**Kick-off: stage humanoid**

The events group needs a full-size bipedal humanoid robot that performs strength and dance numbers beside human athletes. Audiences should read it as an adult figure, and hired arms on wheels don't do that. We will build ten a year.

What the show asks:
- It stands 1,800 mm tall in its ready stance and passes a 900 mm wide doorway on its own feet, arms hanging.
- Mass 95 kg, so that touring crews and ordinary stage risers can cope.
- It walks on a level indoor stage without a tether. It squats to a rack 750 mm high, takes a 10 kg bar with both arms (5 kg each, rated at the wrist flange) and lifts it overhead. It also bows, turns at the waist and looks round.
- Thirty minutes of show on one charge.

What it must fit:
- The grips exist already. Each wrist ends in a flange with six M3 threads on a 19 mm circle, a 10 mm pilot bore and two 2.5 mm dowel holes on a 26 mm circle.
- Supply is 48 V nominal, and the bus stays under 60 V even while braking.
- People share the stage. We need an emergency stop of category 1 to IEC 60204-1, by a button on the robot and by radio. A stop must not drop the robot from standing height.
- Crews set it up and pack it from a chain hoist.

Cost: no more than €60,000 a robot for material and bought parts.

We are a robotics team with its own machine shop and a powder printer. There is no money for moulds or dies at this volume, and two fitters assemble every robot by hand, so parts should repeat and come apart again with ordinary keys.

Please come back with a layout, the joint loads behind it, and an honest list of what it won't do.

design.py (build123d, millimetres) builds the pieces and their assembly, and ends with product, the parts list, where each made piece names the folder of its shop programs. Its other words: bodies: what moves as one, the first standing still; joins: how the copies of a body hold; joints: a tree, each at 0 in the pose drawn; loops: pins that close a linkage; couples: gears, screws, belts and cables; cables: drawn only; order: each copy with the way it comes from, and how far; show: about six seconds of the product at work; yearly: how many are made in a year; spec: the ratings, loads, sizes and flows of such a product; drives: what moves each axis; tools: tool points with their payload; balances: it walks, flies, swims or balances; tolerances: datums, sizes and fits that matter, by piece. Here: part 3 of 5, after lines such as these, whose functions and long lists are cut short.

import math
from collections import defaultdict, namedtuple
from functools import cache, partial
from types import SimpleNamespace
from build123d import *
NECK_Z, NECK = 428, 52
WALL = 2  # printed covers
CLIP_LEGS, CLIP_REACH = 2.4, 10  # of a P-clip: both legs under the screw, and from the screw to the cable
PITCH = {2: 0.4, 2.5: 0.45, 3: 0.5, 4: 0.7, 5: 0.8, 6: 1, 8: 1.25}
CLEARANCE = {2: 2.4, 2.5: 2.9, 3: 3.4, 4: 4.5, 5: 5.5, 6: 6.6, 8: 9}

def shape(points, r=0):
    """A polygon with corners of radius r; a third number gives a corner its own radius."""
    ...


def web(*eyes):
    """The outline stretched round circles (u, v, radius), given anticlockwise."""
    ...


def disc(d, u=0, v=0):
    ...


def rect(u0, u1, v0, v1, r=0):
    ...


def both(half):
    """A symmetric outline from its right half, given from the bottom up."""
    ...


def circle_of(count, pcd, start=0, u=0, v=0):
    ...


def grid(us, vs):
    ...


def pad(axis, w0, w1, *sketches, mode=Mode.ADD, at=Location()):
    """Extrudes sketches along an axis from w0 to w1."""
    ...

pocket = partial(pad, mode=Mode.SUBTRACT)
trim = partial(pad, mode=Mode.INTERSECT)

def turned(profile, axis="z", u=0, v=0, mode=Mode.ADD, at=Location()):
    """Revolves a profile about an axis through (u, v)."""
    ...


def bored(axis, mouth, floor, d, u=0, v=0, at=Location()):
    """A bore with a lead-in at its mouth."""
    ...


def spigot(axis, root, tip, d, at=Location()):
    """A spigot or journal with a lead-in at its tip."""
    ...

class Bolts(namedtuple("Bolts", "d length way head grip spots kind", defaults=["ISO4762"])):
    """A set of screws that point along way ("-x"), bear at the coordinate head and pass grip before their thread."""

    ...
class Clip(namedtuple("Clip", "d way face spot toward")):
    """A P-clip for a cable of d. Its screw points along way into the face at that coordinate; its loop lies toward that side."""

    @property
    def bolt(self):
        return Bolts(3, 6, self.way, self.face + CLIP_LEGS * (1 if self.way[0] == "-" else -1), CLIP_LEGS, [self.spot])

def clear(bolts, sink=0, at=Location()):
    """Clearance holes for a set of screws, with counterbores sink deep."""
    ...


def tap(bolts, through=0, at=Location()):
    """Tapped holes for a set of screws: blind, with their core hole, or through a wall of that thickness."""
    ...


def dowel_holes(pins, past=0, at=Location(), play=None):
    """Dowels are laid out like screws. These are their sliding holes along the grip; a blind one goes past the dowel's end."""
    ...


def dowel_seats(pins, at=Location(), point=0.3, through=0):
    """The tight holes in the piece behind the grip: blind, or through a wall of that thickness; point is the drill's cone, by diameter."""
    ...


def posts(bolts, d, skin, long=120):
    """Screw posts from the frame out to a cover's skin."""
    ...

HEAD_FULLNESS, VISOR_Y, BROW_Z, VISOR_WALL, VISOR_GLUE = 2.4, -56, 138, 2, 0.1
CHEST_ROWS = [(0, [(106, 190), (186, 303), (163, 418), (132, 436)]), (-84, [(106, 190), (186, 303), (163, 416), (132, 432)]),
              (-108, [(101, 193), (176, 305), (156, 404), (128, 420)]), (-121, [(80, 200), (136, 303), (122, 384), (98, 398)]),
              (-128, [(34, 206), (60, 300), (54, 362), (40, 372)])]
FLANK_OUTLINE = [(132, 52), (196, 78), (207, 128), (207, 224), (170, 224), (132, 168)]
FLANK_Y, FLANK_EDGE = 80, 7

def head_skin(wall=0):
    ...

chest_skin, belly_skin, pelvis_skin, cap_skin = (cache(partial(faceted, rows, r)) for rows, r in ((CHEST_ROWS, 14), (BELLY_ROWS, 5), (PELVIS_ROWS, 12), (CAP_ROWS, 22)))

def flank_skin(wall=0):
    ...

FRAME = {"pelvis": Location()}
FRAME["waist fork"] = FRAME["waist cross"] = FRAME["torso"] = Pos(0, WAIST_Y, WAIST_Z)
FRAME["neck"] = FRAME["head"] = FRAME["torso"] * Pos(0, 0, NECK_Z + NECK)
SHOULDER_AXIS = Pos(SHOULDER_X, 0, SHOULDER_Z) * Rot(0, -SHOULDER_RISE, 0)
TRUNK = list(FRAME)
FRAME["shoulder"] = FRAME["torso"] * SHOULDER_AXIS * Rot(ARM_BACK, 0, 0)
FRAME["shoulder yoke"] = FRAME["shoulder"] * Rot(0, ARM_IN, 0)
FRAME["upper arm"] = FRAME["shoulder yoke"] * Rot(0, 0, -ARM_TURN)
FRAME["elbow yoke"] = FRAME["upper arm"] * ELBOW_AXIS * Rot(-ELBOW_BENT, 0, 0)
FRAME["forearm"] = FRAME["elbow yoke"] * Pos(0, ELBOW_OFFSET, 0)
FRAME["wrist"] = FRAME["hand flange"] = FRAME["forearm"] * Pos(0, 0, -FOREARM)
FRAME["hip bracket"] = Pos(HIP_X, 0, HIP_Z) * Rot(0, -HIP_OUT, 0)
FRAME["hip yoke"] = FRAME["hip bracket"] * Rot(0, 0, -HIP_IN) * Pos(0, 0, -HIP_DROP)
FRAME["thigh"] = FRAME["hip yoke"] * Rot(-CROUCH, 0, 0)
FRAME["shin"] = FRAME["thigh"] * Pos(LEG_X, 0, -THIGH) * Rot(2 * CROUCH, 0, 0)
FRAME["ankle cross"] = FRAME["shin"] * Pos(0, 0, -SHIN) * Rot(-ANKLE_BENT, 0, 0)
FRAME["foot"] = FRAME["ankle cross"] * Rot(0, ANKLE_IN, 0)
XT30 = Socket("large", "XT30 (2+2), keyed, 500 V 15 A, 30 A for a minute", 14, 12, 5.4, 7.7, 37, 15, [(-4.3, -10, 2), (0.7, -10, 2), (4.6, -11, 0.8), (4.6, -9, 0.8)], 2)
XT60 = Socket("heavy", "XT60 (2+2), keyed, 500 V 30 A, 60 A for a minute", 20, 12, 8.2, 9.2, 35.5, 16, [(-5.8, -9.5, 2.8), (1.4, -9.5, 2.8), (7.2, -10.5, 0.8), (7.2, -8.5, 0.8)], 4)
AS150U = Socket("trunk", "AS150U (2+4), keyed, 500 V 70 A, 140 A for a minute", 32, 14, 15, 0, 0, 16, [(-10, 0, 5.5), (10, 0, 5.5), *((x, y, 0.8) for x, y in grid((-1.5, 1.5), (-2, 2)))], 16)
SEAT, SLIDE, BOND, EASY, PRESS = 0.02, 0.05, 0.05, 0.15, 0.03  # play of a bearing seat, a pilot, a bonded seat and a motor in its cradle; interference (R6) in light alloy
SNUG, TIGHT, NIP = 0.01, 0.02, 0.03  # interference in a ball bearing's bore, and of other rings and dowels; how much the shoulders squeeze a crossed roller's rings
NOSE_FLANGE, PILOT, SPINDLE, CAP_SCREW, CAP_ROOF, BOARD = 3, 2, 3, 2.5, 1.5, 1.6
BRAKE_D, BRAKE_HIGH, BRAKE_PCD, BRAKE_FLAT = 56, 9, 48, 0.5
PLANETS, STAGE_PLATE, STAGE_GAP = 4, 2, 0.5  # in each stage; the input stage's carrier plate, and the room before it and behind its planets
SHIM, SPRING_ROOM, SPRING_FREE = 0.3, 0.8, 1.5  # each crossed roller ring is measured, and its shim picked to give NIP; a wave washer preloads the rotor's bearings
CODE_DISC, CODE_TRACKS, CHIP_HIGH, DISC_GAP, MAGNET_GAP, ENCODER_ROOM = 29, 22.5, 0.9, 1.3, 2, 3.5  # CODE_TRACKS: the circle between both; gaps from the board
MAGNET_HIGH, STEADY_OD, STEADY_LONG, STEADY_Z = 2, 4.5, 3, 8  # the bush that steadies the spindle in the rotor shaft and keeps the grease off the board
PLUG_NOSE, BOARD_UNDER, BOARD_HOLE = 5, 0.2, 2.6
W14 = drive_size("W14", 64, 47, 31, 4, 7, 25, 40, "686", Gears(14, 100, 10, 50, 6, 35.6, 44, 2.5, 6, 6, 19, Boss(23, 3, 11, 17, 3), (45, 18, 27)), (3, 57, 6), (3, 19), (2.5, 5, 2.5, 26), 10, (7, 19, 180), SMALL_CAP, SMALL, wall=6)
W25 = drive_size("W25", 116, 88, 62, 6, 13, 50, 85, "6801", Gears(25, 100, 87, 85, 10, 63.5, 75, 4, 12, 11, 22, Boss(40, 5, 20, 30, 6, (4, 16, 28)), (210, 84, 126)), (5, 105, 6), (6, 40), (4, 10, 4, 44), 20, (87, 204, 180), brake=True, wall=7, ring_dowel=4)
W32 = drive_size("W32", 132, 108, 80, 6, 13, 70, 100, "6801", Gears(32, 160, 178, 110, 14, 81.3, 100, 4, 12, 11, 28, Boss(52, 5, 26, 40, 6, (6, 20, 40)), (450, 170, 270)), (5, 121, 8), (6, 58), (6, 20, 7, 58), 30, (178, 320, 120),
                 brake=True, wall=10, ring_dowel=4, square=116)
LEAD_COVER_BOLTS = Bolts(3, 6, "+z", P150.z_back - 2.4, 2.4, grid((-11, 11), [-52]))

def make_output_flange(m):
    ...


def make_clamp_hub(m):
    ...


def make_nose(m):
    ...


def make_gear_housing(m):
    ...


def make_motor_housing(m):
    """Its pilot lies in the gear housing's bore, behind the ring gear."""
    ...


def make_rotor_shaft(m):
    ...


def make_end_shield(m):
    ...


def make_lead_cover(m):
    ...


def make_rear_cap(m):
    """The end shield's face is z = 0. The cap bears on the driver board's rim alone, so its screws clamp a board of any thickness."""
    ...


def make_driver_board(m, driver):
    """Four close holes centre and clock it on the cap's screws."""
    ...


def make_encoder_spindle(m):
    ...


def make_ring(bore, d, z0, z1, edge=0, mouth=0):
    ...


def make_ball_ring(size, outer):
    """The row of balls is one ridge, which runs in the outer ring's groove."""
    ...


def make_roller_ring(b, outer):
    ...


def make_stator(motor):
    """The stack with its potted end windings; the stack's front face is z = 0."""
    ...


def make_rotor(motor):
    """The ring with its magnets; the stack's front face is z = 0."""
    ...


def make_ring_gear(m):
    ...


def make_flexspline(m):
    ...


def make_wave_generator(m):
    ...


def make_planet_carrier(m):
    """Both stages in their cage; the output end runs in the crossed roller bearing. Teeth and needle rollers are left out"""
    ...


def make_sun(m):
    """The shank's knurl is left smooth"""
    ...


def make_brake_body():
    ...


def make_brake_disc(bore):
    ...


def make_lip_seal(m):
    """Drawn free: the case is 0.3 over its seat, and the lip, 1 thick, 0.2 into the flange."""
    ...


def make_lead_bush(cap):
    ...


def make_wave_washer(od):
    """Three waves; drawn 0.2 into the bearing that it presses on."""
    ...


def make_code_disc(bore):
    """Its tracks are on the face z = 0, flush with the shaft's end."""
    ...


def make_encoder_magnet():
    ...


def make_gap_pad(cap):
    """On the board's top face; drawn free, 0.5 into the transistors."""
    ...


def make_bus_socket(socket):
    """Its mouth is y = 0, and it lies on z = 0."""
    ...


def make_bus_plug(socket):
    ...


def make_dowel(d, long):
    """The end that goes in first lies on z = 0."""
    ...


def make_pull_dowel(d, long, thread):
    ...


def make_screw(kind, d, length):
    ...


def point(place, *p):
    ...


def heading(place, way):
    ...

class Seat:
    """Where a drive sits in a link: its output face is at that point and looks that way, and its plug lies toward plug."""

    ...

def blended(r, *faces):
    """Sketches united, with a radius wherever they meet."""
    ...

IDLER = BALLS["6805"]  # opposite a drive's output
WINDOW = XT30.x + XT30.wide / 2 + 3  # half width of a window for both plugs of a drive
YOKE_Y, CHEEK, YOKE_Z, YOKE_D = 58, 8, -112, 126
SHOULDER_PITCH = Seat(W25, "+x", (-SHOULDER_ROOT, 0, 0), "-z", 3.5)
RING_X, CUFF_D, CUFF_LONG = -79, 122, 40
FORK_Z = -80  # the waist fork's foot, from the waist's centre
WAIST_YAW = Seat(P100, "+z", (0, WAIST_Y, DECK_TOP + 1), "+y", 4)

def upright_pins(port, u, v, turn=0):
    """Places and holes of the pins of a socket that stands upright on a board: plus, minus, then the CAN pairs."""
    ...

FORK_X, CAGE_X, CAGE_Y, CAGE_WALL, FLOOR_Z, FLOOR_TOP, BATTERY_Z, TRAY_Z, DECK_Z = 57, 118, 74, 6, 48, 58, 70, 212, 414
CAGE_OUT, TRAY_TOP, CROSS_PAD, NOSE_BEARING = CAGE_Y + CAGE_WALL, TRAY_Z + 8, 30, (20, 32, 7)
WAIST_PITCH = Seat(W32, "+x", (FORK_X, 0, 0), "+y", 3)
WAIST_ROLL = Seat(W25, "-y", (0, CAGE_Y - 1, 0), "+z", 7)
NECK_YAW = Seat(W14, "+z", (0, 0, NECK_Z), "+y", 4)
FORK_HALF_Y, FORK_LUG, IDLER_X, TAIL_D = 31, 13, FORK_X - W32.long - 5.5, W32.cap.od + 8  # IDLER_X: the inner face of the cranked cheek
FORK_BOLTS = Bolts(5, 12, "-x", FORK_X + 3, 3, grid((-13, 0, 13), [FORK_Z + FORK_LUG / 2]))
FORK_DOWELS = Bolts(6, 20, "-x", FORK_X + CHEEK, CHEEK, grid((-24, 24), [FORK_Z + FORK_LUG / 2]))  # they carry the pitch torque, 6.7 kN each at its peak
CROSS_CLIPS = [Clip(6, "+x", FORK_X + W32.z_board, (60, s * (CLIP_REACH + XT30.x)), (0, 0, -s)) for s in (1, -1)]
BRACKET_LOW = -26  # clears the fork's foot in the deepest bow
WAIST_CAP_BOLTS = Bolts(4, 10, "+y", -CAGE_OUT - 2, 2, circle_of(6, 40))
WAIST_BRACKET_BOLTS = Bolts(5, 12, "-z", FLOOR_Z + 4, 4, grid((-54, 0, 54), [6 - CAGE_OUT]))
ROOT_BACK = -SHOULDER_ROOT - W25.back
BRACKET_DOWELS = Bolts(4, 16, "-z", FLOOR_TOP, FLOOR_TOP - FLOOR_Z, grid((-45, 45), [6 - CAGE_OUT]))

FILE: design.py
def root_spots(s, *zs):
    return [(s * p[0], p[2]) for p in (point(SHOULDER_AXIS, ROOT_BACK - 5, 0, z) for z in zs)]


# What stands between the torso's front and back: the screws in each edge, and the two dowels that locate it there
CAGE = {"floor": (grid((-108, -30, 30, 108), [FLOOR_TOP + 6]), grid((-99, 99), [FLOOR_TOP + 6])),
        "tray": (grid((-80, 80), [TRAY_Z + 4]), grid((-100, 100), [TRAY_Z + 4])), "deck": (grid((-80, 80), [DECK_Z + 6]), grid((-105, 105), [DECK_Z + 6])),
        **{side: (root_spots(s, -50, -38, 38, 50), root_spots(s, -26, 26)) for side, s in (("left", 1), ("right", -1))}}
CAGE_BOLTS = Bolts(4, 12, "+y", -CAGE_Y - 2, 2, [spot for spots, _ in CAGE.values() for spot in spots])
CAGE_DOWELS = Bolts(4, 12, "+y", -CAGE_Y - 5, 5, [spot for _, spots in CAGE.values() for spot in spots])
SAFETY_BOLTS = Bolts(4, 8, "+y", -CAGE_OUT - 3, 3, grid([0], (297, 409)))
RESISTOR_BOLTS = Bolts(4, 8, "-y", CAGE_OUT + 3, 3, grid((-50, 50), [219]))  # the control converter lies opposite, on the front
# The plugs in a computer's outer side: y, height over the tray, width, height, length
RJ45, USB, SUPPLY = (14, 11, 24), (15, 8, 24), (10, 8, 16)
PORTS = {"Motion computer": {"supply": (-44, 12, *SUPPLY), "inertial": (-24, 12, *USB), "bus": (24, 12, 32, 9, 20), "link": (-42, 28, *RJ45), "safety": (-22, 28, *SUPPLY)},
         "Vision computer": {"supply": (-44, 12, *SUPPLY), "link": (-42, 28, *RJ45), "lidar": (-22, 28, *RJ45), "right eye": (40, 12, *USB), "middle eye": (40, 28, *USB), "left eye": (20, 28, *USB)}}
BATTERY_BOLTS = Bolts(5, 25, "+z", FLOOR_Z + 5, BATTERY_Z - FLOOR_Z - 5, grid((-92, 92), (-61, 61)))
COMPUTER_X, COMPUTER_BOLTS = 56, Bolts(3, 12, "+z", TRAY_Z, 8, [(-44, -48), (44, 48)])
IMU_X, IMU_BOLTS = 97, Bolts(3, 16, "+z", FLOOR_Z, FLOOR_TOP - FLOOR_Z, grid([0], (-12, 12)))
FAN_X, FAN_Z, FAN_BOLTS = 52, 262, Bolts(4, 20, "-y", CAGE_OUT + 15, 15, [(-25, -25), (25, 25)])
EYE_SPOTS, EYE_TURNS = grid((-119, 119), (-45, 45)), (10, 35, 80, 0)
CHEST_TOP_BOLTS = Bolts(4, 10, "-z", NECK_Z + 1, 2, grid((-92, 92), [-56]))
CHEST_TAB_BOLTS = Bolts(4, 8, "+y", -CAGE_OUT - 3, 3, grid((-50, 50), [178]))
BELLY_BOLTS = Bolts(4, 10, "+y", -CAGE_OUT - 5, 5, grid([0], (120, 165)))
FLANK_X, FLANK_TOP, FLANK_ARM, FLANK_LUG = CAGE_X + 5, 206, 172, 154
FLANK_BOLTS = Bolts(3, 12, "-x", FLANK_X, FLANK_X - CAGE_X, grid((3 - CAGE_OUT, CAGE_OUT - 3), (80, 176)))
FLANK_COVER_BOLTS = Bolts(4, 12, "-x", FLANK_ARM + 5, 5, grid((-62, 62), [196]))
CLAMP_BOLTS = Bolts(4, 10, "+y", -CAGE_OUT - 4, 4, grid((108, 124), [108]))
POWER_BOARD, POWER_X, POWER_Z = (120, 100), FLANK_X + 13, 128
# The power board's sockets, upright, at (y, z) from its middle and turned; a chain's also has its fuse, in amperes
CHAIN_SOCKETS = {"right elbow": (XT30, 0, 34, 90, 15), "right shoulder": (XT60, 14, 37, 90, 25), "left shoulder": (XT60, 28, 37, 90, 25), "left elbow": (XT30, 42, 34, 90, 15),
                 "waist": (XT60, -36, -41, 0, 25), "right leg": (AS150U, 2, -32, 0, 60), "left leg": (AS150U, 35, -32, 0, 60)}
SERVICE_SOCKETS = dict(zip(("vision", "left fan", "right fan", "lidar", "24 V in"), grid([-52], (33, 21, 9, -3, -17))))
MAIN_STUDS, BUS_SOCKET, RESISTOR_SOCKET, NECK_SOCKET = {"plus": (-22, 16), "minus": (-22, 33)}, (-23, -18), (54, 0), (-10, 34)
STUD_D, STUD_HIGH, BOOT_HIGH, STUD_GRID, STUD_HOLE = 12, 14, 20, 4.435, 1.85  # an M5 solder terminal with nine pins
POWER_BOLTS = Bolts(3, 8, "-x", POWER_X + BOARD, BOARD, grid((-55, 55), (POWER_Z - 45, POWER_Z + 45)))
UNIT_BOLTS, UNIT_PITCH = Bolts(4, 8, "-x", FLANK_X + 3, 3, grid([0], (93, 163))), 45  # two contactors and the converter stand side by side
ROOT_CLIPS = [Clip(6, "+z", -62, (ROOT_BACK - 5, s * CLIP_REACH), (0, 1, 0)) for s in (-1, 1)]
LEG_CLIP, WAIST_CLIP = Clip(11, "-x", FLANK_LUG, (41, 70), (0, 1, 0)), Clip(8, "-x", FLANK_LUG, (29, 70), (0, -1, -1))
NECK_PORT, NECK_PORT_Y = 22, 48
STOP_Z, CHEST_FACE = 335, -CHEST_ROWS[-1][0]


def make_waist_foot():
    with BuildPart() as foot:
        pad("z", FORK_Z, FORK_Z + 11, rect(-FORK_X, FORK_X, -FORK_HALF_Y, FORK_HALF_Y))
        pad("z", FORK_Z, FORK_Z + FORK_LUG, *(rect(s * 35, s * FORK_X, -FORK_HALF_Y, FORK_HALF_Y) for s in (1, -1)))
        WAIST_YAW.hub(sink=8, at=Pos(0, 0, FORK_Z))
        for bolts, pins in ((FORK_BOLTS, FORK_DOWELS), (FORK_BOLTS.opposite(), FORK_DOWELS.opposite())):
            tap(bolts)
            dowel_seats(pins)
    return foot.part


def waist_cheek(head):
    return web((0, 0, head / 2), (2 - FORK_HALF_Y, FORK_Z + 2, 2), (FORK_HALF_Y - 2, FORK_Z + 2, 2))


def make_waist_drive_cheek():
    with BuildPart() as cheek:
        pad("x", FORK_X, FORK_X + CHEEK, waist_cheek(W32.face))
        WAIST_PITCH.hub(sink=6, past=1)
        clear(FORK_BOLTS, sink=6)
        dowel_holes(FORK_DOWELS)
    return cheek.part


def make_waist_idler_cheek():
    """Cranked outward round the drive's tail, above the hip yaw drive."""
    outline, crank = waist_cheek(IDLER[1] + 11), -TAIL_D / 2 - 2
    below, above = rect(-50, 50, 2 * FORK_Z, crank), rect(-50, 50, crank - 6, 50)
    with BuildPart() as cheek:
        pad("x", -FORK_X, -FORK_X - CHEEK, (outline & below).face())
        pad("x", -FORK_X, IDLER_X, ((outline & below).face() & above).face())
        pad("x", IDLER_X, IDLER_X - CHEEK, (outline & above).face())
        bored("x", IDLER_X, IDLER_X - IDLER[2], IDLER[1] - TIGHT)
        pocket("x", IDLER_X, IDLER_X - CHEEK, disc(IDLER[1] - 4))
        clear(FORK_BOLTS.opposite(), sink=6)
        dowel_holes(FORK_DOWELS.opposite())
    return cheek.part


def make_waist_cross():
    seat, rear, front, inside, half = FORK_X - W32.back, CAGE_Y - 1, -66, CAGE_Y - 1 - WAIST_ROLL.out.grip, W32.square / 2
    step, ledge = FORK_X + W32.z_back - 3, rect(0, 66, -23, 23, 3)  # behind the end shield's screws; the ledge carries both cable clips
    with BuildPart() as cross:
        pad("x", seat - 14, seat, (blended(9, disc(W32.od - 1), rect(front, rear, -CROSS_PAD, CROSS_PAD)) & rect(-80, 80, -half, half)).face())
        pad("x", -CROSS_PAD, seat, blended(9, disc(W32.square - 0.5), rect(front, rear, -CROSS_PAD, CROSS_PAD)))
        pad("x", step - 4, seat, (blended(9, disc(W32.square - 0.5), ledge) & rect(-70, 70, -46, 46)).face())
        pad("x", CROSS_CLIPS[0].face, step, blended(9, disc(TAIL_D), ledge))
        pad("x", IDLER_X + 1, step, disc(TAIL_D))
        pad("x", seat, CROSS_PAD, rect(front, -half - 0.5, -CROSS_PAD, CROSS_PAD), rect(inside, rear, -CROSS_PAD, CROSS_PAD))
        pad("x", IDLER_X, step, disc(IDLER[0] + 3))
        spigot("x", step, IDLER_X - IDLER[2], IDLER[0] + SNUG)
        pad("y", front, NOSE_BEARING[2] - CAGE_OUT, disc(NOSE_BEARING[0] + 3))
        spigot("y", front, 0.5 - CAGE_OUT, NOSE_BEARING[0] + SNUG)
        pocket("y", front + 2, -CAGE_OUT, disc(14))
        pocket("x", seat, step, disc(W32.barrel + EASY))
        pocket("x", step, FORK_X - W32.long - 1, disc(W32.cap.od + 2))
        tap(WAIST_PITCH.rear, at=WAIST_PITCH.place)
        pocket("x", IDLER_X, CROSS_CLIPS[0].face, rect(26, 60, -WINDOW, WINDOW, 4))  # the plugs' window
        for clip in CROSS_CLIPS:
            tap(clip.bolt)
        WAIST_ROLL.hub(sink=inside - front)  # the counterbores run out through the front, for the driver
    return cross.part


def make_waist_bracket():
    inner = 12 - CAGE_OUT
    with BuildPart() as bracket:
        pad("y", -CAGE_OUT, inner, shape(both([(28, BRACKET_LOW, 20), (56, -18, 8), (50, 4, 9), (72, FLOOR_Z - 6), (72, FLOOR_Z)])))
        bored("y", -CAGE_OUT, NOSE_BEARING[2] - CAGE_OUT, NOSE_BEARING[1] - TIGHT)
        pocket("y", -CAGE_OUT, inner, disc(NOSE_BEARING[1] - 4), *(disc(5.5, *spot) for spot in [*grid((-37, 37), [22]), *grid((-45, 45), [-10])]))
        pocket("y", -CAGE_OUT, 2 - CAGE_OUT, disc(4.5, 0, FLOOR_Z - 5))
        tap(WAIST_CAP_BOLTS, through=12)
        tap(WAIST_BRACKET_BOLTS)
        dowel_seats(BRACKET_DOWELS)
    return bracket.part


def make_waist_cap():
    with BuildPart() as cap:
        pad("y", -CAGE_OUT, -CAGE_OUT - 6, (disc(76) & rect(-40, 40, BRACKET_LOW, 40)).face())
        pocket("y", -CAGE_OUT, -CAGE_OUT - 0.5, disc(NOSE_BEARING[1] - 4))
        pocket("y", -CAGE_OUT, -CAGE_OUT - 6, disc(18))
        pocket("y", -CAGE_OUT - 4, -CAGE_OUT - 6, *(disc(9, *spot) for spot in circle_of(6, 62)[:4]))
        clear(WAIST_CAP_BOLTS, sink=5)
    return cap.part


def cage_threads(at=Location()):
    tap(CAGE_BOLTS, at=at)
    tap(CAGE_BOLTS.opposite(), at=at)
    dowel_seats(CAGE_DOWELS, at)
    dowel_seats(CAGE_DOWELS.opposite(), at)


def make_torso_floor():
    with BuildPart() as floor:
        pad("z", FLOOR_Z, FLOOR_TOP, rect(-CAGE_X, CAGE_X, -CAGE_OUT, CAGE_Y))
        pad("z", FLOOR_TOP, BATTERY_Z, *(rect(s * a, s * b, t * 55, t * CAGE_Y) for s, t in grid((1, -1), (1, -1)) for a, b in ((22, 38), (84, CAGE_X))))
        pocket("z", FLOOR_Z, BATTERY_Z, rect(-78, 78, -58, 58, 12))
        clear(WAIST_BRACKET_BOLTS, sink=7)
        dowel_holes(BRACKET_DOWELS)
        clear(BATTERY_BOLTS, sink=6)
        clear(IMU_BOLTS, at=Pos(IMU_X, 0, 0))
        cage_threads()
    return floor.part


def cage_outline(low):
    return shape(both([(CAGE_X, low), (CAGE_X, 214, 12), (175, 294, 6), (151, 410, 6), (128, NECK_Z - 1)]))


def cage_windows():
    return [window for s in (1, -1) for window in (rect(s * 9, s * 100, 78, 168, 12), rect(s * 9, s * 100, 187, 207, 9), shape([(s * 34, 304), (s * 150, 304), (s * 130, 402), (s * 34, 402)], 12))] + [rect(-24, 24, 304, 402, 12)]


def make_torso_front():
    with BuildPart() as plate:
        pad("y", -CAGE_Y, -CAGE_OUT, cage_outline(FLOOR_TOP))
        pocket("y", -CAGE_Y, -CAGE_OUT, *cage_windows(), *(shape([(s * 8, 232), (s * 108, 232), (s * 146, 290), (s * 8, 290)], 12) for s in (1, -1)))
        clear(CAGE_BOLTS, sink=5)
        dowel_holes(CAGE_DOWELS, 1, play=SLIDE)
        pocket("y", -CAGE_Y, -CAGE_OUT, *(disc(3.4, *spot) for spot in grid((-110, 110), (73, 90, 130, 157))))
        for bolts in (CHEST_TAB_BOLTS, BELLY_BOLTS, SAFETY_BOLTS, RESISTOR_BOLTS.opposite(), CLAMP_BOLTS._replace(spots=grid((-108, 108), [108]))):
            tap(bolts, through=CAGE_WALL)
        tap(FLANK_BOLTS)
        tap(FLANK_BOLTS.opposite())
    return plate.part


def make_torso_back():
    with BuildPart() as plate:
        pad("y", CAGE_Y, CAGE_OUT, blended(9, cage_outline(FLOOR_Z), disc(120)))
        pad("y", CAGE_OUT, CAGE_Y + W25.seat - 1, disc(W25.od))
        pocket("y", CAGE_Y, CAGE_OUT, *cage_windows(), *(disc(d, s * x, FAN_Z) for s in (1, -1) for d, x in ((57, FAN_X), (36, 112))))
        WAIST_ROLL.collar()
        clear(CAGE_BOLTS.opposite(), sink=5)
        dowel_holes(CAGE_DOWELS.opposite(), 1, play=SLIDE)
        tap(RESISTOR_BOLTS, through=CAGE_WALL)
        tap(CHEST_TAB_BOLTS.opposite(), through=CAGE_WALL)
        for s in (1, -1):
            tap(FAN_BOLTS, CAGE_WALL, Pos(s * FAN_X, 0, FAN_Z))
        tap(FLANK_BOLTS)
        tap(FLANK_BOLTS.opposite())
    return plate.part


def make_shoulder_plate():
    """In the frame of the shoulder's pitch axis."""
    with BuildPart() as plate:
        pad("x", ROOT_BACK - 10, ROOT_BACK, rect(-CAGE_Y, CAGE_Y, -62, 62))
        SHOULDER_PITCH.cradle(through=10)
        cage_threads(SHOULDER_AXIS.inverse())
        for clip in ROOT_CLIPS:
            tap(clip.bolt)
    return plate.part


def make_computer_tray():
    with BuildPart() as tray:
        pad("z", TRAY_Z, TRAY_TOP, rect(-112, 112, -CAGE_Y, CAGE_Y))
        for x in (COMPUTER_X, -COMPUTER_X):
            pocket("z", TRAY_Z, TRAY_TOP, rect(x - 38, x + 38, -56, 56, 12))
            clear(COMPUTER_BOLTS, at=Pos(x, 0, 0))
        pocket("z", TRAY_Z, TRAY_TOP, rect(-60, 60, 61, 90, 7))  # cable way
        cage_threads()
    return tray.part


def make_torso_deck():
    top = NECK_Z - 1
    with BuildPart() as deck:
        pad("z", DECK_Z, top, rect(-130, 130, -CAGE_Y, CAGE_Y))
        pocket("z", DECK_Z, NECK_Z - W14.seat, rect(-70, 70, -66, 66, 12))
        pocket("z", DECK_Z, top, *(disc(8, *spot) for spot in EYE_SPOTS), disc(NECK_PORT, 0, NECK_PORT_Y), *(rect(s * 42, s * 108, -48, 48, 12) for s in (1, -1)))  # M8 for eye bolts DIN 580
        NECK_YAW.collar()
        cage_threads()
        for turn in (0, 180):
            tap(CHEST_TOP_BOLTS, top - DECK_Z, Rot(0, 0, turn))
    return deck.part


def make_flank_frame():
    with BuildPart() as frame:
        pad("x", CAGE_X, FLANK_X, rect(-CAGE_OUT, CAGE_OUT, FLOOR_TOP, FLANK_TOP))
        for s in (1, -1):
            pad("x", FLANK_X, FLANK_OUTLINE[0][0] - 1, rect(s * 70, s * CAGE_OUT, 90, 166))
            pad("x", FLANK_X, FLANK_ARM, rect(s * 56, s * 68, FLANK_TOP - 19, FLANK_TOP, 1))
            spots = [(s * y, z) for y, z in (WAIST_CLIP.spot, LEG_CLIP.spot)]
            pad("x", FLANK_X, FLANK_LUG, web(*((*spot, 4) for spot in spots)))
            tap(LEG_CLIP.bolt._replace(spots=spots))
        pad("x", FLANK_X, POWER_X, *(disc(7.5, *spot) for spot in POWER_BOLTS.spots))
        pocket("x", CAGE_X, FLANK_X, rect(-44, 44, 104, 152, 9), rect(-42, 42, 178, 199, 9))
        clear(FLANK_BOLTS)
        tap(FLANK_COVER_BOLTS)
        tap(POWER_BOLTS)
        for bolts in (CLAMP_BOLTS, CLAMP_BOLTS.opposite()):
            tap(bolts)
        for k in (-1, 0, 1):
            tap(UNIT_BOLTS, FLANK_X - CAGE_X, Pos(0, k * UNIT_PITCH, 0))
    return frame.part


def make_flank_clamp():
    with BuildPart() as clamp:
        pad("y", -CAGE_OUT, -CAGE_OUT - CHEEK, rect(101, 131, 96, 120, 2))
        clear(CLAMP_BOLTS, sink=5)
    return clamp.part


def make_flank_panel():
    with BuildPart() as panel:
        add(flank_skin())
        add(flank_skin(WALL), mode=Mode.SUBTRACT)
        pocket("y", FLANK_EDGE + 2 - FLANK_Y, FLANK_Y - FLANK_EDGE - 2, shape([(120, 66), (150, 66), (192, 200), (192, 240), (120, 240)]))  # open to the torso and at the top
        pocket("z", 40, 80, *(rect(120, 184, s * 14, s * 62, 8) for s in (1, -1)))  # cable ways
        posts(FLANK_COVER_BOLTS, 12, flank_skin(WALL / 2))
        clear(FLANK_COVER_BOLTS, sink=50)
    return panel.part


@cache
def make_chest_cover():
    with BuildPart() as cover:
        add(chest_skin())
        add(chest_skin(WALL), mode=Mode.SUBTRACT)
        pocket("y", 1, -CAGE_OUT - 0.3, rect(-200, 200, 150, 298))
        pocket("x", ROOT_BACK - 20, 0, disc(CUFF_D + 3), at=SHOULDER_AXIS)
        pocket("x", ROOT_BACK - 20, 0, disc(CUFF_D + 3), at=Rot(0, 0, 180) * SHOULDER_AXIS)
        pocket("z", DECK_Z, 450, web((0, 0, 36), (0, -52, 32)), *(disc(34, *spot) for spot in EYE_SPOTS))
        pad("y", -CAGE_OUT, CHEST_TAB_BOLTS.head, *(rect(x - 9, x + 9, z - 8, CHEST_ROWS[0][1][0][1] + 2) for x, z in CHEST_TAB_BOLTS.spots))
        posts(CHEST_TOP_BOLTS, 13, chest_skin(WALL / 2))
        clear(CHEST_TOP_BOLTS, sink=20)
        clear(CHEST_TAB_BOLTS)
    return cover.part


def make_back_cover():
    """The chest cover's shell, with vents and the stop button's 22.3 panel hole (IEC 60947-5-1)."""
    with BuildPart() as cover:
        add(make_chest_cover())
        pocket("y", -100, -140, disc(22.3, 0, STOP_Z), *(web((s * 26, FAN_Z + z, 2.5), (s * 80, FAN_Z + z, 2.5)) for s in (1, -1) for z in range(-25, 26, 10)))
    return cover.part


def make_belly_cover():
    with BuildPart() as cover:
        add(belly_skin())
        add(belly_skin(WALL), mode=Mode.SUBTRACT)
        pocket("y", 0, -CAGE_OUT - 4, rect(-62, 62, 180, 200))
        posts(BELLY_BOLTS, 12, belly_skin(WALL / 2))
        clear(BELLY_BOLTS, sink=40)
    return cover.part


# ---------------------------------------------------------------- electrics in the torso
def make_power_board():
    wide, high = POWER_BOARD
    with BuildPart() as board:
        pad("z", 0, BOARD, rect(-wide / 2, wide / 2, -high / 2, high / 2))
        pocket("z", 0, BOARD, *(disc(3.2, y, z - POWER_Z) for y, z in POWER_BOLTS.spots))
        pocket("z", 0, BOARD, *(disc(hole, u, v) for *place, _ in CHAIN_SOCKETS.values() for u, v, hole in upright_pins(*place)))
        pocket("z", 0, BOARD, *(disc(STUD_HOLE, u + i * STUD_GRID, v + j * STUD_GRID) for u, v in MAIN_STUDS.values() for i in (-1, 0, 1) for j in (-1, 0, 1)))
    return board.part


def make_power_stud():
    """With its lug and nut, without its pins"""
    with BuildPart() as stud:
        turned([(0, 0), (STUD_D, 0), (STUD_D, STUD_HIGH - 5, 0.5), (0, STUD_HIGH - 5)])
        pad("z", 0, STUD_HIGH, shape(circle_of(6, 9.2)))
    return stud.part


def make_stud_boot():
    """Drawn free, 0.4 under its stud; it reaches from the board to the cable's sheath."""
    with BuildPart() as boot:
        turned([(STUD_D - 0.4, 0, 0.5), (STUD_D + 3, 0), (STUD_D + 3, STUD_HIGH + 1), (9.5, BOOT_HIGH), (7, BOOT_HIGH), (7, BOOT_HIGH - 1), (STUD_D - 0.4, STUD_HIGH)])
    return boot.part


def make_battery():
    """It slides out to the right once that flank's panel and frame are off."""
    with BuildPart() as pack:
        pad("x", -112, 112, rect(-70, 70, BATTERY_Z, BATTERY_Z + 104, 3))
        pad("z", BATTERY_Z, BATTERY_Z + 120, rect(-104, -80, -16, 16, 3))  # plug
        pad("y", 70, 73, disc(19, 35, BATTERY_Z + 70), rect(58, 82, BATTERY_Z + 64, BATTERY_Z + 76, 2))  # main switch and charging socket, in a window of the back
        tap(BATTERY_BOLTS)
    return pack.part


def make_computer(name, s):
    with BuildPart() as case:
        pad("z", TRAY_TOP, TRAY_TOP + 56, rect(-52, 52, -56, 54, 5))
        pocket("y", -60, 60, *(rect(x - 3, x + 3, TRAY_TOP + 38, TRAY_TOP + 60) for x in range(-40, 41, 10)))
        for y, z, wide, high, long in PORTS[name].values():
            pad("x", s * 52, s * (52 + long), rect(y - wide / 2, y + wide / 2, TRAY_TOP + z - high / 2, TRAY_TOP + z + high / 2, 1))
        tap(COMPUTER_BOLTS)
    return case.part


def make_safety_controller():
    """Behind the chest cover, which lets the radio through; its plugs stand in a window of the torso's front."""
    low, top = (z for _, z in SAFETY_BOLTS.spots)
    with BuildPart() as case:
        pad("y", -CAGE_OUT, SAFETY_BOLTS.head, rect(-12, 12, low - 6, top + 6, 4))
        pad("y", -CAGE_OUT, -CAGE_OUT - 23, rect(-36, 36, low + 8, top - 8, 4))
        pad("y", -CAGE_OUT, -CAGE_Y, rect(-20, 20, 318, 330, 1))
        clear(SAFETY_BOLTS)
    return case.part

def make_strip_unit():
    """The case of the braking resistor, and of the control converter."""
    (left, z), (right, _) = RESISTOR_BOLTS.spots
    with BuildPart() as case:
        pad("y", CAGE_OUT, RESISTOR_BOLTS.head, rect(left - 6, right + 6, z - 12, z + 12, 2))
        pad("y", CAGE_OUT, CAGE_OUT + 16, rect(left + 7, right - 7, z - 12, z + 12, 1))
        clear(RESISTOR_BOLTS)
    return case.part


def make_inertial_unit():
    with BuildPart() as case:
        pad("z", FLOOR_TOP, FLOOR_TOP + 11, rect(-13, 13, -18, 18, 2))
        tap(IMU_BOLTS)
    return case.part


def make_fan():
    with BuildPart() as fan:
        pad("y", CAGE_OUT, FAN_BOLTS.head, rect(-30, 30, -30, 30, 4))
        pocket("y", CAGE_OUT, FAN_BOLTS.head, disc(57))
        pad("y", CAGE_OUT + 1, FAN_BOLTS.head, disc(25))
        pad("y", CAGE_OUT + 6, CAGE_OUT + 9, *(web((*a, 2), (*b, 3)) for a, b in zip(circle_of(7, 20), circle_of(7, 53, 25))))
        clear(FAN_BOLTS)
    return fan.part


def make_flanged_unit(high):
    low, top = (z for _, z in UNIT_BOLTS.spots)
    with BuildPart() as unit:
        pad("x", FLANK_X, UNIT_BOLTS.head, rect(-20, 20, low - 5, top + 5, 4))
        pad("x", FLANK_X, FLANK_X + high, rect(-21, 21, low + 7, top - 7, 6))
        clear(UNIT_BOLTS)
    return unit.part


def make_stop_button():
    with BuildPart() as button:
        turned([(0, -42), (20, -42), (20, -13), (22, -13), (22, 0), (29, 0), (29, 8), (18, 8), (18, 16), (40, 16), (40, 28, 5), (0, 28)])
    return button.part


def make_clip(d):
    """Its screw's head bears on z = 0, and the cable runs along y."""
    centre = (CLIP_REACH, (d - CLIP_LEGS) / 2)
    with BuildPart() as clip:
        pad("y", -5, 5, web((CLIP_REACH - 2, -CLIP_LEGS / 2, CLIP_LEGS / 2), (CLIP_LEGS / 2 - 4.5, -CLIP_LEGS / 2, CLIP_LEGS / 2)))
        pad("y", -5, 5, disc(d + CLIP_LEGS - 0.1, *centre))
        pocket("y", -5, 5, disc(d, *centre))
        pocket("z", 0, -CLIP_LEGS, disc(CLEARANCE[3]))
    return clip.part


def make_grommet(hole):
    """Drawn free, 0.4 over its hole; its rim lies on z = 0."""
    with BuildPart() as grommet:
        turned([(hole - 3, 1.5, 0.5), (hole + 4, 1.5, 0.5), (hole + 4, 0), (hole + 0.4, 0), (hole + 0.4, -5.5, 0.5), (hole - 3, -5.5)])
    return grommet.part


def make_eye_bolt():
    with BuildPart() as bolt:
        turned([(0, -13), (8, -13, 0.7), (8, 0), (20, 0), (20, 3), (6, 6), (0, 6)])
        with Locations(Location((0, 0, 18.5), (90, 0, 0))):
            Torus(14, 4)
    return bolt.part


# ---------------------------------------------------------------- neck and head, from the neck's pitch axis
NECK_X, FACE_Y, HEAD_PLATE, SENSOR_DECK_Z = 28, -38, 6, 128
NECK_PITCH = Seat(W14, "+x", (NECK_X, 0, 0), "+y", 3.5)
FACE_BOLTS = Bolts(3, 10, "+y", FACE_Y - 3, 3, grid([NECK_X + 3], (82, 120)))
SENSOR_DECK_BOLTS = Bolts(3, 12, "-z", SENSOR_DECK_Z + HEAD_PLATE, HEAD_PLATE, [*grid((-48, 48), [FACE_Y - 3]), (NECK_X + 3, -22)])
CAMERA_PLACES = [Pos(x, y, 0) * Rot(0, 0, turn) for x, y, turn in ((-46, -68, -30), (0, -80, 0), (46, -68, 30))]
CAMERA_BOLTS = Bolts(3, 10, "-z", SENSOR_DECK_Z + HEAD_PLATE, HEAD_PLATE, grid((-8, 8), [2]))
LIDAR_BOLTS = Bolts(3, 8, "-y", FACE_Y - 3, 3, grid((-18, 18), [42]))
FACE_SHELL_BOLTS, SKULL_BOLTS = (Bolts(3, 10, "-z", SENSOR_DECK_Z + HEAD_PLATE + 5, 5, grid((-70, 70), [y])) for y in (-42, 36))


def make_neck_bracket():
    seat = NECK_X - W14.back
    with BuildPart() as bracket:
        pad("x", seat - 10, seat, blended(7, disc(W14.od), rect(-17, 17, -NECK, 0)))
        pad("x", seat, 17, rect(-17, 17, -NECK, CHEEK - NECK))
        NECK_PITCH.cradle(through=10)
        NECK_YAW.hub(sink=5, at=Pos(0, 0, -NECK))
    return bracket.part


def make_head_cheek():
    with BuildPart() as cheek:
        pad("x", NECK_X, NECK_X + HEAD_PLATE, shape([(-16, -18, 14), (20, -18, 14), (14, 40, 30), (-12, SENSOR_DECK_Z), (FACE_Y, SENSOR_DECK_Z), (FACE_Y, 50)]))
        NECK_PITCH.hub(sink=4)
        tap(FACE_BOLTS)
        tap(SENSOR_DECK_BOLTS)
    return cheek.part


def make_face_plate():
    with BuildPart() as plate:
        pad("y", FACE_Y - HEAD_PLATE, FACE_Y, shape(both([(36, 10, 4), (36, 66, 7), (60, 66, 4), (60, SENSOR_DECK_Z)])))
        pocket("y", FACE_Y - HEAD_PLATE, FACE_Y, disc(14, 0, 58), rect(-26, 26, 96, 116, 7), *(disc(14, x, SENSOR_DECK_Z - 22) for x in (-38, 38)))  # for the cameras' leads
        clear(FACE_BOLTS, sink=4)
        clear(LIDAR_BOLTS, sink=4)
        tap(SENSOR_DECK_BOLTS)
    return plate.part


def make_sensor_deck():
    with BuildPart() as deck:
        pad("z", SENSOR_DECK_Z, SENSOR_DECK_Z + HEAD_PLATE, shape(both([(34, -98, 50), (78, -62, 36), (78, 46, 10)])))
        pocket("z", SENSOR_DECK_Z, SENSOR_DECK_Z + HEAD_PLATE, *(rect(s * 38, s * 71, -33, 28, 9) for s in (1, -1)), rect(-24, 24, -66, -48, 8.5), rect(-24, 24, -30, 34, 9))
        clear(SENSOR_DECK_BOLTS)
        for place in CAMERA_PLACES:
            clear(CAMERA_BOLTS, at=place)
        for bolts in (FACE_SHELL_BOLTS, SKULL_BOLTS):
            tap(bolts, through=HEAD_PLATE)
    return deck.part


def make_camera():
    with BuildPart() as camera:
        pad("y", -8, 10, rect(-14, 14, SENSOR_DECK_Z - 27, SENSOR_DECK_Z, 2))
        turned([(0, -8), (18, -8), (18, -18, 1), (12, -18), (11, -16), (0, -17)], "y", 0, SENSOR_DECK_Z - 15)
        tap(CAMERA_BOLTS)
    return camera.part


def make_lidar():
    back = FACE_Y - HEAD_PLATE
    with BuildPart() as lidar:
        pad("x", -33, 33, shape([(back, 4), (back, 76), (back - 34, 56, 2), (back - 30, 2, 2)]))
        pocket("y", back - 28, back - 40, rect(-29, 29, 7, 49, 2))
        for x, y in ((-24, 24), (0, 26), (24, 24), (0, 12)):  # the screws of its lid
            pocket("z", 72 - 0.6 * y, 80, disc(4.5, x, back - y))
        tap(LIDAR_BOLTS)
    return lidar.part


def make_lidar_window():
    with BuildPart() as window:
        pad("y", FACE_Y - HEAD_PLATE - 28, FACE_Y - HEAD_PLATE - 30, rect(-29, 29, 7, 49, 2))
    return window.part


def head_shell(bolts):
    add(head_skin())
    add(head_skin(WALL), mode=Mode.SUBTRACT)
    pocket("z", -40, 8, rect(-52, 52, -47, 120, 12))  # the neck's opening
    posts(bolts, 10, head_skin(WALL / 2))
    clear(bolts, sink=80)


def make_face_shell():
    with BuildPart() as shell:
        head_shell(FACE_SHELL_BOLTS)
        pocket("x", -120, 120, rect(-0.1, 150, -50, 250), rect(-150, VISOR_Y + VISOR_GLUE, -50, BROW_Z + VISOR_GLUE))
    return shell.part


def make_skull_shell():
    with BuildPart() as shell:
        head_shell(SKULL_BOLTS)
        pocket("x", -120, 120, rect(-150, 0.1, -50, 250))
    return shell.part


def make_visor():
    with BuildPart() as visor:
        add(head_skin())
        add(head_skin(VISOR_WALL), mode=Mode.SUBTRACT)
        trim("x", -120, 120, rect(-150, VISOR_Y, -50, BROW_Z))
    return visor.part


# ---------------------------------------------------------------- the parts list
PIECES, MAKERS, PLACES, BODIES = {}, {}, defaultdict(list), defaultdict(list, pelvis=[])
JOINS, JOINTS, COUPLES, DRIVES, LOOPS, CABLES, TOOLS, SOCKETS = [], [], [], [], [], [], [], {}
AL, HARD_AL, STEEL, PIN_STEEL, STAINLESS = "aluminium 6061-T6", "aluminium 7075-T6", "alloy steel 42CrMo4", "bearing steel 100Cr6", "stainless steel 303"
CASE_STEEL = "case-hardening steel 16MnCr5"
IN, OUT = 1, -1  # a drive's sockets; two of one size serve either way round
BRIGHT, BLACK, GREY, LIGHT_GREY, HEAD_GREY = "aluminium", "black anodised", "#767884 paint", "#a09fa6 paint", "#4f6876 paint"


def made(name, maker, material=AL, finish=BRIGHT, folder=None):
    MAKERS.setdefault(name, cache(maker))
    PIECES.setdefault(name, {"folder": (folder or name).lower().replace(" ", "_"), "material": material, "finish": finish})
    return name


def bought(name, maker, sold_as, **data):
    MAKERS.setdefault(name, cache(maker))
    PIECES.setdefault(name, {"bought": sold_as, **data})
    return name


def steel_ring(name, sold_as, bore, od, thick, material="hardened steel", finish="bright steel"):
    """A bought washer or shim."""
    return bought(name, partial(make_ring, bore, od, 0, thick), f"{sold_as} {bore:g} x {od:g} x {thick:g}", material=material, finish=finish, grams=round(0.0062 * (od ** 2 - bore ** 2) * thick, 1))


def threads_for(*sets):
    """The tapped holes of a bought unit, for these sets of screws."""
    return [{"male": False, "d": b.d, "pitch": PITCH[b.d], "from": point(place, 0, 0, -b.grip), "to": point(place, 0, 0, -b.length - 2 * PITCH[b.d])} for b in sets for place in b.places()]


def mirrored(place):
    """Where the mirror image of a piece lies, if the piece itself lies at place."""
    flip = lambda v: (-v[0], v[1], v[2])
    return Plane(flip(tuple(place.position)), x_dir=flip(heading(place, "-x")), z_dir=flip(heading(place, "+z"))).location


class Link:
    """A body, and a frame on it. All is given as on the left side; on the right it lands mirrored."""

    def __init__(self, name, side="", frame=None):
        self.name, self.side, self.frame = name, side, FRAME[name] if frame is None else frame
        self.body = name if name in TRUNK else f"{side} {name}".strip()
        self.hand = -1 if side == "right" else 1  # a driver board is not mirrored, so on the right two unlike sockets change places

    def __mul__(self, place):
        return Link(self.name, self.side, self.frame * place)

    def flip(self, v):
        return [-v[0], v[1], v[2]] if self.side == "right" else v

    def point(self, *p):
        return self.flip(point(self.frame, *p))

    def way(self, way):
        return self.flip(heading(self.frame, way))

    def at(self, x, y, z, way=None):
        """A stop on a cable's way."""
        return self.body, self.point(x, y, z), way and self.way(way)

    def put(self, name, place=Location(), turned_over=Location()):
        """One copy. turned_over: the move that makes the piece its own mirror image, where that takes one."""
        PLACES[name].append(mirrored(self.frame * place) * turned_over if self.side == "right" else self.frame * place)
        BODIES[self.body].append(f"{name}-{len(PLACES[name])}")
        return BODIES[self.body][-1]

    def handed(self, name, maker, *data, place=Location()):
        """One copy of a piece that has a left and a right form."""
        return self.put(made(f"{name} {self.side}", partial(maker, self.side), *data), place)

    def step(self, copies, way, travel=60):
        return {"put": [copies] if isinstance(copies, str) else copies, "from": self.way(way), "travel": travel}

    def route(self, copy, *moves):
        return {"put": [copy], "path": [[round(c * math.hypot(*move), 4) for c in self.way(move)] for move in moves]}

    def fit(self, name, way, travel=60, place=Location(), turned_over=Location()):
        return self.step(self.put(name, place, turned_over), way, travel)

    def screw(self, bolts, deep=1):
        """Cap screws are class 12.9 and button screws 10.9; all go in with medium threadlocker."""
        sold_as = f"{bolts.kind} M{bolts.d:g}x{bolts.length:g}"
        name = bought(f"{'Screw' if bolts.kind == 'ISO4762' else 'Button screw'} {sold_as[8:]}", partial(make_screw, bolts.kind, bolts.d, bolts.length), sold_as)
        return self.step([self.put(name, place) for place in bolts.places()], bolts.opposite().way, bolts.length + deep)

    def pin(self, pins, into, pull=False):
        """Presses dowels into a copy. Those that are driven last, through both pieces, have a thread to pull them by."""
        name, sold_as = f"{pins.d}x{pins.length}", f"hardened dowel pin {pins.d} m6 x {pins.length}"
        kind = (f"Pull dowel {name}", partial(make_pull_dowel, pins.d, pins.length, 4), f"{sold_as}, tapped M4 for pulling, ISO 8735") if pull else (
            f"Dowel {name}", partial(make_dowel, pins.d, pins.length), f"{sold_as}, steel, ISO 8734")
        piece = bought(*kind, material="hardened steel", finish="ground steel", grams=round(0.0061 * pins.d ** 2 * pins.length - 0.6 * pull, 1))
        driven = [self.put(piece, place * Pos(0, 0, 0 if pull else -pins.length)) for place in pins.places()]
        JOINS.extend([copy, into, "press"] for copy in driven)
        return self.step(driven, pins.opposite().way, pins.length + 1)


def hinge(name, on, moves, way, span=None, pose=0):
    """A hinge through the origin of moves; span counts from upright standing, pose is where the robot stands in it."""
    axis = [-c for c in moves.way(way)] if moves.side == "right" else moves.way(way)
    JOINTS.append({"name": f"{moves.side} {name}".strip(), "type": "hinge", "on": on.body, "moves": moves.body, "at": moves.point(), "axis": axis})
    if span:
        JOINTS[-1]["range"] = [round(end - pose, 1) for end in span]
    return JOINTS[-1]


def drive(m, joint, case, out, bright=False, works=None, ratio=None, bare=False, driver=None, **rating):
    """One drive between two links, both given at its output face. Gives the step that builds it on the bench. bare: nothing is on its output."""
    n, g, b, motor, name = m.name, m.gears._replace(ratio=ratio or m.gears.ratio), m.roller, m.motor, joint["name"]
    rotor = Link(name.removeprefix(case.side).strip() + " rotor", case.side, case.frame)
    own = lambda title, maker, *data: made(f"{title} {n}", partial(maker, m), *data)
    shell = lambda title, maker: made(f"{title} {n}{' bright' * bright}", partial(maker, m), AL, BRIGHT if bright else BLACK, f"{title} {n}")
    size, driver = m.cap.size, driver or m.driver

    sold_as = f"potted frameless motor {motor.od} x {motor.stack}, 48 V, {motor.torque} N m"
    stator = case.put(bought(f"Stator {motor.od} mm", partial(make_stator, motor), sold_as, material="laminated silicon steel", finish="copper", grams=motor.grams[0]), Pos(0, 0, m.z_stack))
    magnets = rotor.put(bought(f"Rotor {motor.od} mm", partial(make_rotor, motor), sold_as, material="steel ring with neodymium magnets", finish="nickel", grams=motor.grams[1]), Pos(0, 0, m.z_stack))
    front_balls, rear_balls = ([link.put(bought(f"Bearing {m.balls} {ring} ring", partial(make_ball_ring, m.ball, ring == "outer"), f"BEARING {m.balls}"), Pos(0, 0, z))
                                for link, ring in ((case, "outer"), (rotor, "inner"))] for z in (m.z_well - 6, m.z_shield))
    sold_as = f"crossed roller bearing {b.bore} x {b.od} x {b.width}, split outer ring, {b.kn} kN"
    rollers = [link.put(bought(f"Crossed roller {b.bore} {ring} ring", partial(make_roller_ring, b, ring == "outer"), sold_as, material="bearing steel", finish="ground steel", grams=grams), Pos(0, 0, m.z_roller))
               for link, ring, grams in zip((case, out), ("outer", "inner"), b.grams)]
    if m.wave:
        sold_as = f"strain wave reducer, high-torque cup set {g.size} with Oldham coupling, {g.ratio} to 1, {g.torque} N m"
        parts = [("Circular spline", make_ring_gear, {}), ("Flexspline", make_flexspline, {}), ("Wave generator", make_wave_generator, {})]
    else:
        sold_as = f"planetary reducer, two-stage gear set {g.size}, {g.ratio} to 1, {g.torque} N m, {2 * g.torque} N m peak, {PLANETS} planets, faces {g.stages.output} and {g.stages.input} wide"
        parts = [("Ring gear", make_ring_gear, {}), ("Planet carrier", make_planet_carrier, {"threads": threads_for(m.out_threads)}), ("Sun gear", make_sun, {})]
    ring, slow, fast = (link.put(bought(f"{title} {n}" + f" ratio {ratio}" * bool(ratio), partial(maker, m), sold_as, material="alloy steel", finish="bright steel", grams=grams, **more))
                        for link, (title, maker, more), grams in zip((case, out, rotor), parts, g.grams))
    seal = case.put(bought(f"Lip seal {m.face} mm", partial(make_lip_seal, m), f"rotary lip seal {m.face} x {m.seal} x {m.lip - 1}", material="rubber NBR", finish="black rubber", grams=m.face // 10))
    shims = [link.put(steel_ring(f"Shim {bore} x {od}", "shim ring, picked in steps of 0.02,", bore + 0.2, od - 0.2, SHIM, "steel"), Pos(0, 0, -m.lip)) for link, bore, od in ((case, m.seal, b.od), (out, b.bore, m.face - 1))]
    spring = case.put(bought(f"Wave washer {m.ball[1]} mm", partial(make_wave_washer, m.ball[1]), f"wave spring washer for a {m.ball[1]} mm bearing seat, free height {SPRING_FREE}, {m.ball[1]} N at {SPRING_ROOM}",
                             material="spring steel", finish="blackened steel", grams=m.ball[1] / 150, flexible=True), Pos(0, 0, m.z_shield))
    track = rotor.put(bought(f"Code disc {m.ball[0]} mm", partial(make_code_disc, m.ball[0]), f"axial nonius encoder disc {CODE_DISC} mm, 32 and 31 pole pairs, on a steel hub, bore {m.ball[0]}", material="steel", finish="black", grams=5), Pos(0, 0, m.z_board + DISC_GAP))
    magnet = out.put(bought("Encoder magnet", make_encoder_magnet, "diametral neodymium encoder magnet 3 x 2, in a holder for a 3 mm shaft", material="brass", finish="nickel", grams=0.3), Pos(0, 0, m.z_board + MAGNET_GAP))
    steady = rotor.put(bought("Spindle bush", partial(make_ring, SPINDLE + SLIDE, STEADY_OD + PRESS, 0, STEADY_LONG, 0.3), f"polymer plain bearing bush {SPINDLE} x {STEADY_OD} x {STEADY_LONG}", material="acetal (POM)", finish="grey plastic", grams=0.04), Pos(0, 0, m.z_board + STEADY_Z))
    face_down = Pos(0, 0, m.z_board) * Rot(0, 180, 0)
    board = case.put(made(f"Driver board {driver.name}", partial(make_driver_board, m, driver), "FR4", "green"), face_down)
    for s, port in ((IN, driver.inlet), (OUT, driver.outlet)):
        mouth = case * face_down * Pos(-s * (case.hand if driver.fuse else 1) * port.x, port.mouth, BOARD)
        SOCKETS[name, s] = mouth, port, mouth.put(bought(f"Bus socket {port.size}", partial(make_bus_socket, port), f"right-angle board socket {port.kind}", material="PA6", finish="black plastic", grams=port.grams))
    sockets = [SOCKETS[name, s][2] for s in (1, -1)]
    cap = case.put(made(f"Rear cap {size}", partial(make_rear_cap, m), AL, BLACK), Pos(0, 0, m.z_board))
    mat = case.put(bought(f"Gap pad {size}", partial(make_gap_pad, m.cap), "self-adhesive thermal gap pad, 6 W/mK", material="silicone rubber", finish="grey rubber", grams=6 if size == "large" else 1.5), face_down * Pos(0, 0, BOARD))
    liner = case.put(bought(f"Lead grommet {size}", partial(make_lead_bush, m.cap), f"oval silicone grommet sleeve for a {m.cap.lead_slot} slot", material="silicone rubber", finish="black rubber", grams=0.05), Pos(0, -(m.lead_y or m.cap.lead_y), m.z_shield))
    barrel, shield_, nose = case.put(shell("Motor housing", make_motor_housing)), case.put(shell("End shield", make_end_shield)), case.put(own("Nose", make_nose))
    housing = case.put(shell("Gear housing", make_gear_housing))
    shaft, flange = rotor.put(own("Rotor shaft", make_rotor_shaft, HARD_AL)), out.put(own("Output flange", make_output_flange, HARD_AL))
    spindle = out.put(own("Encoder spindle", make_encoder_spindle, STAINLESS, "stainless steel"))
    hub = out.put(own("Clamp hub", make_clamp_hub, HARD_AL)) if m.wave else slow
    # "glue" is retaining compound here; the faces between nose, gear housing and motor housing get flange sealant against the grease
    JOINS.extend([[stator, barrel, "glue"], [magnets, shaft, "glue"], [fast, shaft, "glue" if m.wave else "press"], [track, shaft, "glue"], [spindle, hub, "glue"], [magnet, spindle, "glue"],
                  [seal, nose, "press"], [rollers[0], nose, "press"], [rollers[1], flange, "press"], *([socket, board, "solder"] for socket in sockets), [liner, shield_, "glue"],
                  [front_balls[0], barrel, "glue"], [front_balls[1], shaft, "press"], [rear_balls[1], shaft, "press"], [steady, shaft, "press"], [mat, cap, "glue"]])

    ahead, behind = partial(case.step, way="+z", travel=m.long), partial(case.step, way="-z", travel=m.long)
    steps = [{"put": [barrel]}, behind(stator),
             {"group": f"{name} rotor", "steps": [{"put": [shaft]}, behind(magnets), ahead(front_balls), behind(rear_balls), behind(steady)]}, behind(f"@{name} rotor"),
             behind(spring), behind(shield_), behind(liner), *([] if m.one_cap else [case.screw(m.shield_bolts)])]
    if m.brake:
        sold_as = f"flat spring-applied brake 1.5 N m, 24 V, bore {m.ball[0]}, {BRAKE_D} x {BRAKE_HIGH}"
        brake = [link.put(bought(f"Brake {title} {n}", maker, sold_as, material="steel", finish="blackened steel", grams=grams), Pos(0, 0, m.z_shield - 3))
                 for link, title, maker, grams in ((case, "body", make_brake_body, 110), (rotor, "disc", partial(make_brake_disc, m.ball[0]), 15))]
        JOINS.append([brake[1], shaft, "glue"])
        steps += [behind(brake), case.screw(m.brake_bolts)]
    output = [{"put": [flange]}, behind(shims[1]), behind(rollers), behind(hub), *([behind(slow)] if m.wave else []), *([out.pin(m.cup_dowels, flange)] if m.cup_dowels else []),
              *([out.screw(m.cup_bolts)] if m.wave else []), *([] if bare else [out.pin(m.out_dowels, flange)]), behind(spindle)]
    pinning = [case.pin(m.ring_dowels, housing)] if m.ring_dowels else []
    JOINS.extend([dowel, ring, "glue"] for step in pinning for dowel in step["put"])
    annulus = [{"put": [housing]}, *pinning, behind(ring)]
    steps += [ahead(fast), behind(track), {"group": f"{name} annulus", "steps": annulus}, ahead(f"@{name} annulus"), case.screw(m.ring_bolts),
              {"group": f"{name} output", "steps": output}, ahead(f"@{name} output"), ahead(shims[0]), ahead(nose), case.screw(m.nose_bolts), ahead(seal), behind(magnet),
              {"group": f"{name} board", "steps": [{"put": [board]}, behind(sockets)]}, behind(f"@{name} board"),
              {"group": f"{name} cap", "steps": [{"put": [cap]}, ahead(mat)]}, behind(f"@{name} cap"), case.screw(m.cap_bolts)]
    if m.lead_y:
        steps += [behind(case.put(made("Lead cover", partial(make_lead_cover, m), "PA12", LIGHT_GREY))), case.screw(LEAD_COVER_BOLTS)]

    slot, coil, leads = -m.cap.lead_y, motor.gap / 2 + 1.3, []
    for x, colour in zip((m.cap.lead_wide / 3, 0, -m.cap.lead_wide / 3), ("red", "yellow", "blue")):  # the motor's phases
        if m.lead_y:
            way = [case.at(x, -m.lead_y, m.z_shield + 1, "-z"), *(case.at(x, y, m.z_back + 0.4, "+y") for y in (4 - m.lead_y, slot - 3))]
        else:
            way = [case.at(x, slot, m.z_shield + 1, "-z") if coil < -slot else case.at(x, -coil, m.z_shield + 2.5, (0, coil + slot, -2)), case.at(x, slot, m.z_shield - 2, "-z")]
        leads.append((motor.lead, colour, [*way, case.at(x, slot, m.z_board, "-z")]))
    for x, colour in ((-9.75, "red"), (-12.25, "black")) * m.brake:
        leads.append((1, colour, [case.at(x, -25.5, m.z_shield - 6, (0, -2, -3)), case.at(x, slot + 1.5, m.z_board, "-z")]))
    CABLES.extend({"d": d, "finish": f"{colour} plastic", "through": [list(stop) for stop in lead]} for d, colour, lead in leads)

    spin = hinge(rotor.name, case, rotor, "+z")
    sense = round(Vector(spin["axis"]).dot(Vector(joint["axis"]))) * (1 if joint["on"] == case.body else -1) * (-1 if m.wave else 1)
    COUPLES.append({"follows": spin["name"], "drive": name, "ratio": sense * g.ratio, "between": [fast, slow], "unit": True})
    DRIVES.append({"joint": (works or joint)["name"], "by": [stator, magnets], **dict(zip(("rated", "peak", "speed"), m.rating)), "brake": m.brake, **rating})
    return {"group": f"{name} drive", "steps": steps}


def copies(name):
    return [place * MAKERS[name]() for place in PLACES[name]]


# ---------------------------------------------------------------- the robot, in the order in which it goes together
ORDER, CLIPS = [], {}
HALF_TURN, UPSIDE_DOWN, ALONG_X = Rot(0, 0, 180), Rot(0, 180, 0), Rot(0, 90, 0)


def install(seat, joint, case, out, **more):
    """Builds a drive for its seat; case and out are frames in which the seat is given. Gives the drive's name in the order."""
    ORDER.append(drive(seat.m, joint, case * seat.place, out * seat.place, **more))
    return f"@{joint['name']} drive"


def plug_in(joint, *sockets):
    """Pushes the harness's plugs into the sockets of a drive that is in its place."""
    for s in sockets or (1, -1):
        mouth, port, socket = SOCKETS[joint, s]
        piece = bought(f"Bus plug {port.size}", partial(make_bus_plug, port), f"cable plug {port.kind}", material="PA6", finish="black plastic", grams=port.grams)
        ORDER.append(mouth.fit(piece, "+y", port.plug + PLUG_NOSE))
        pressed(socket, *ORDER[-1]["put"])


def ball_bearing(size, sold_as, outer, inner, place, **data):
    return [link.put(bought(f"Bearing {size[0]} x {size[1]} {ring} ring", partial(make_ball_ring, size, ring == "outer"), sold_as, **data), place) for link, ring in ((outer, "outer"), (inner, "inner"))]
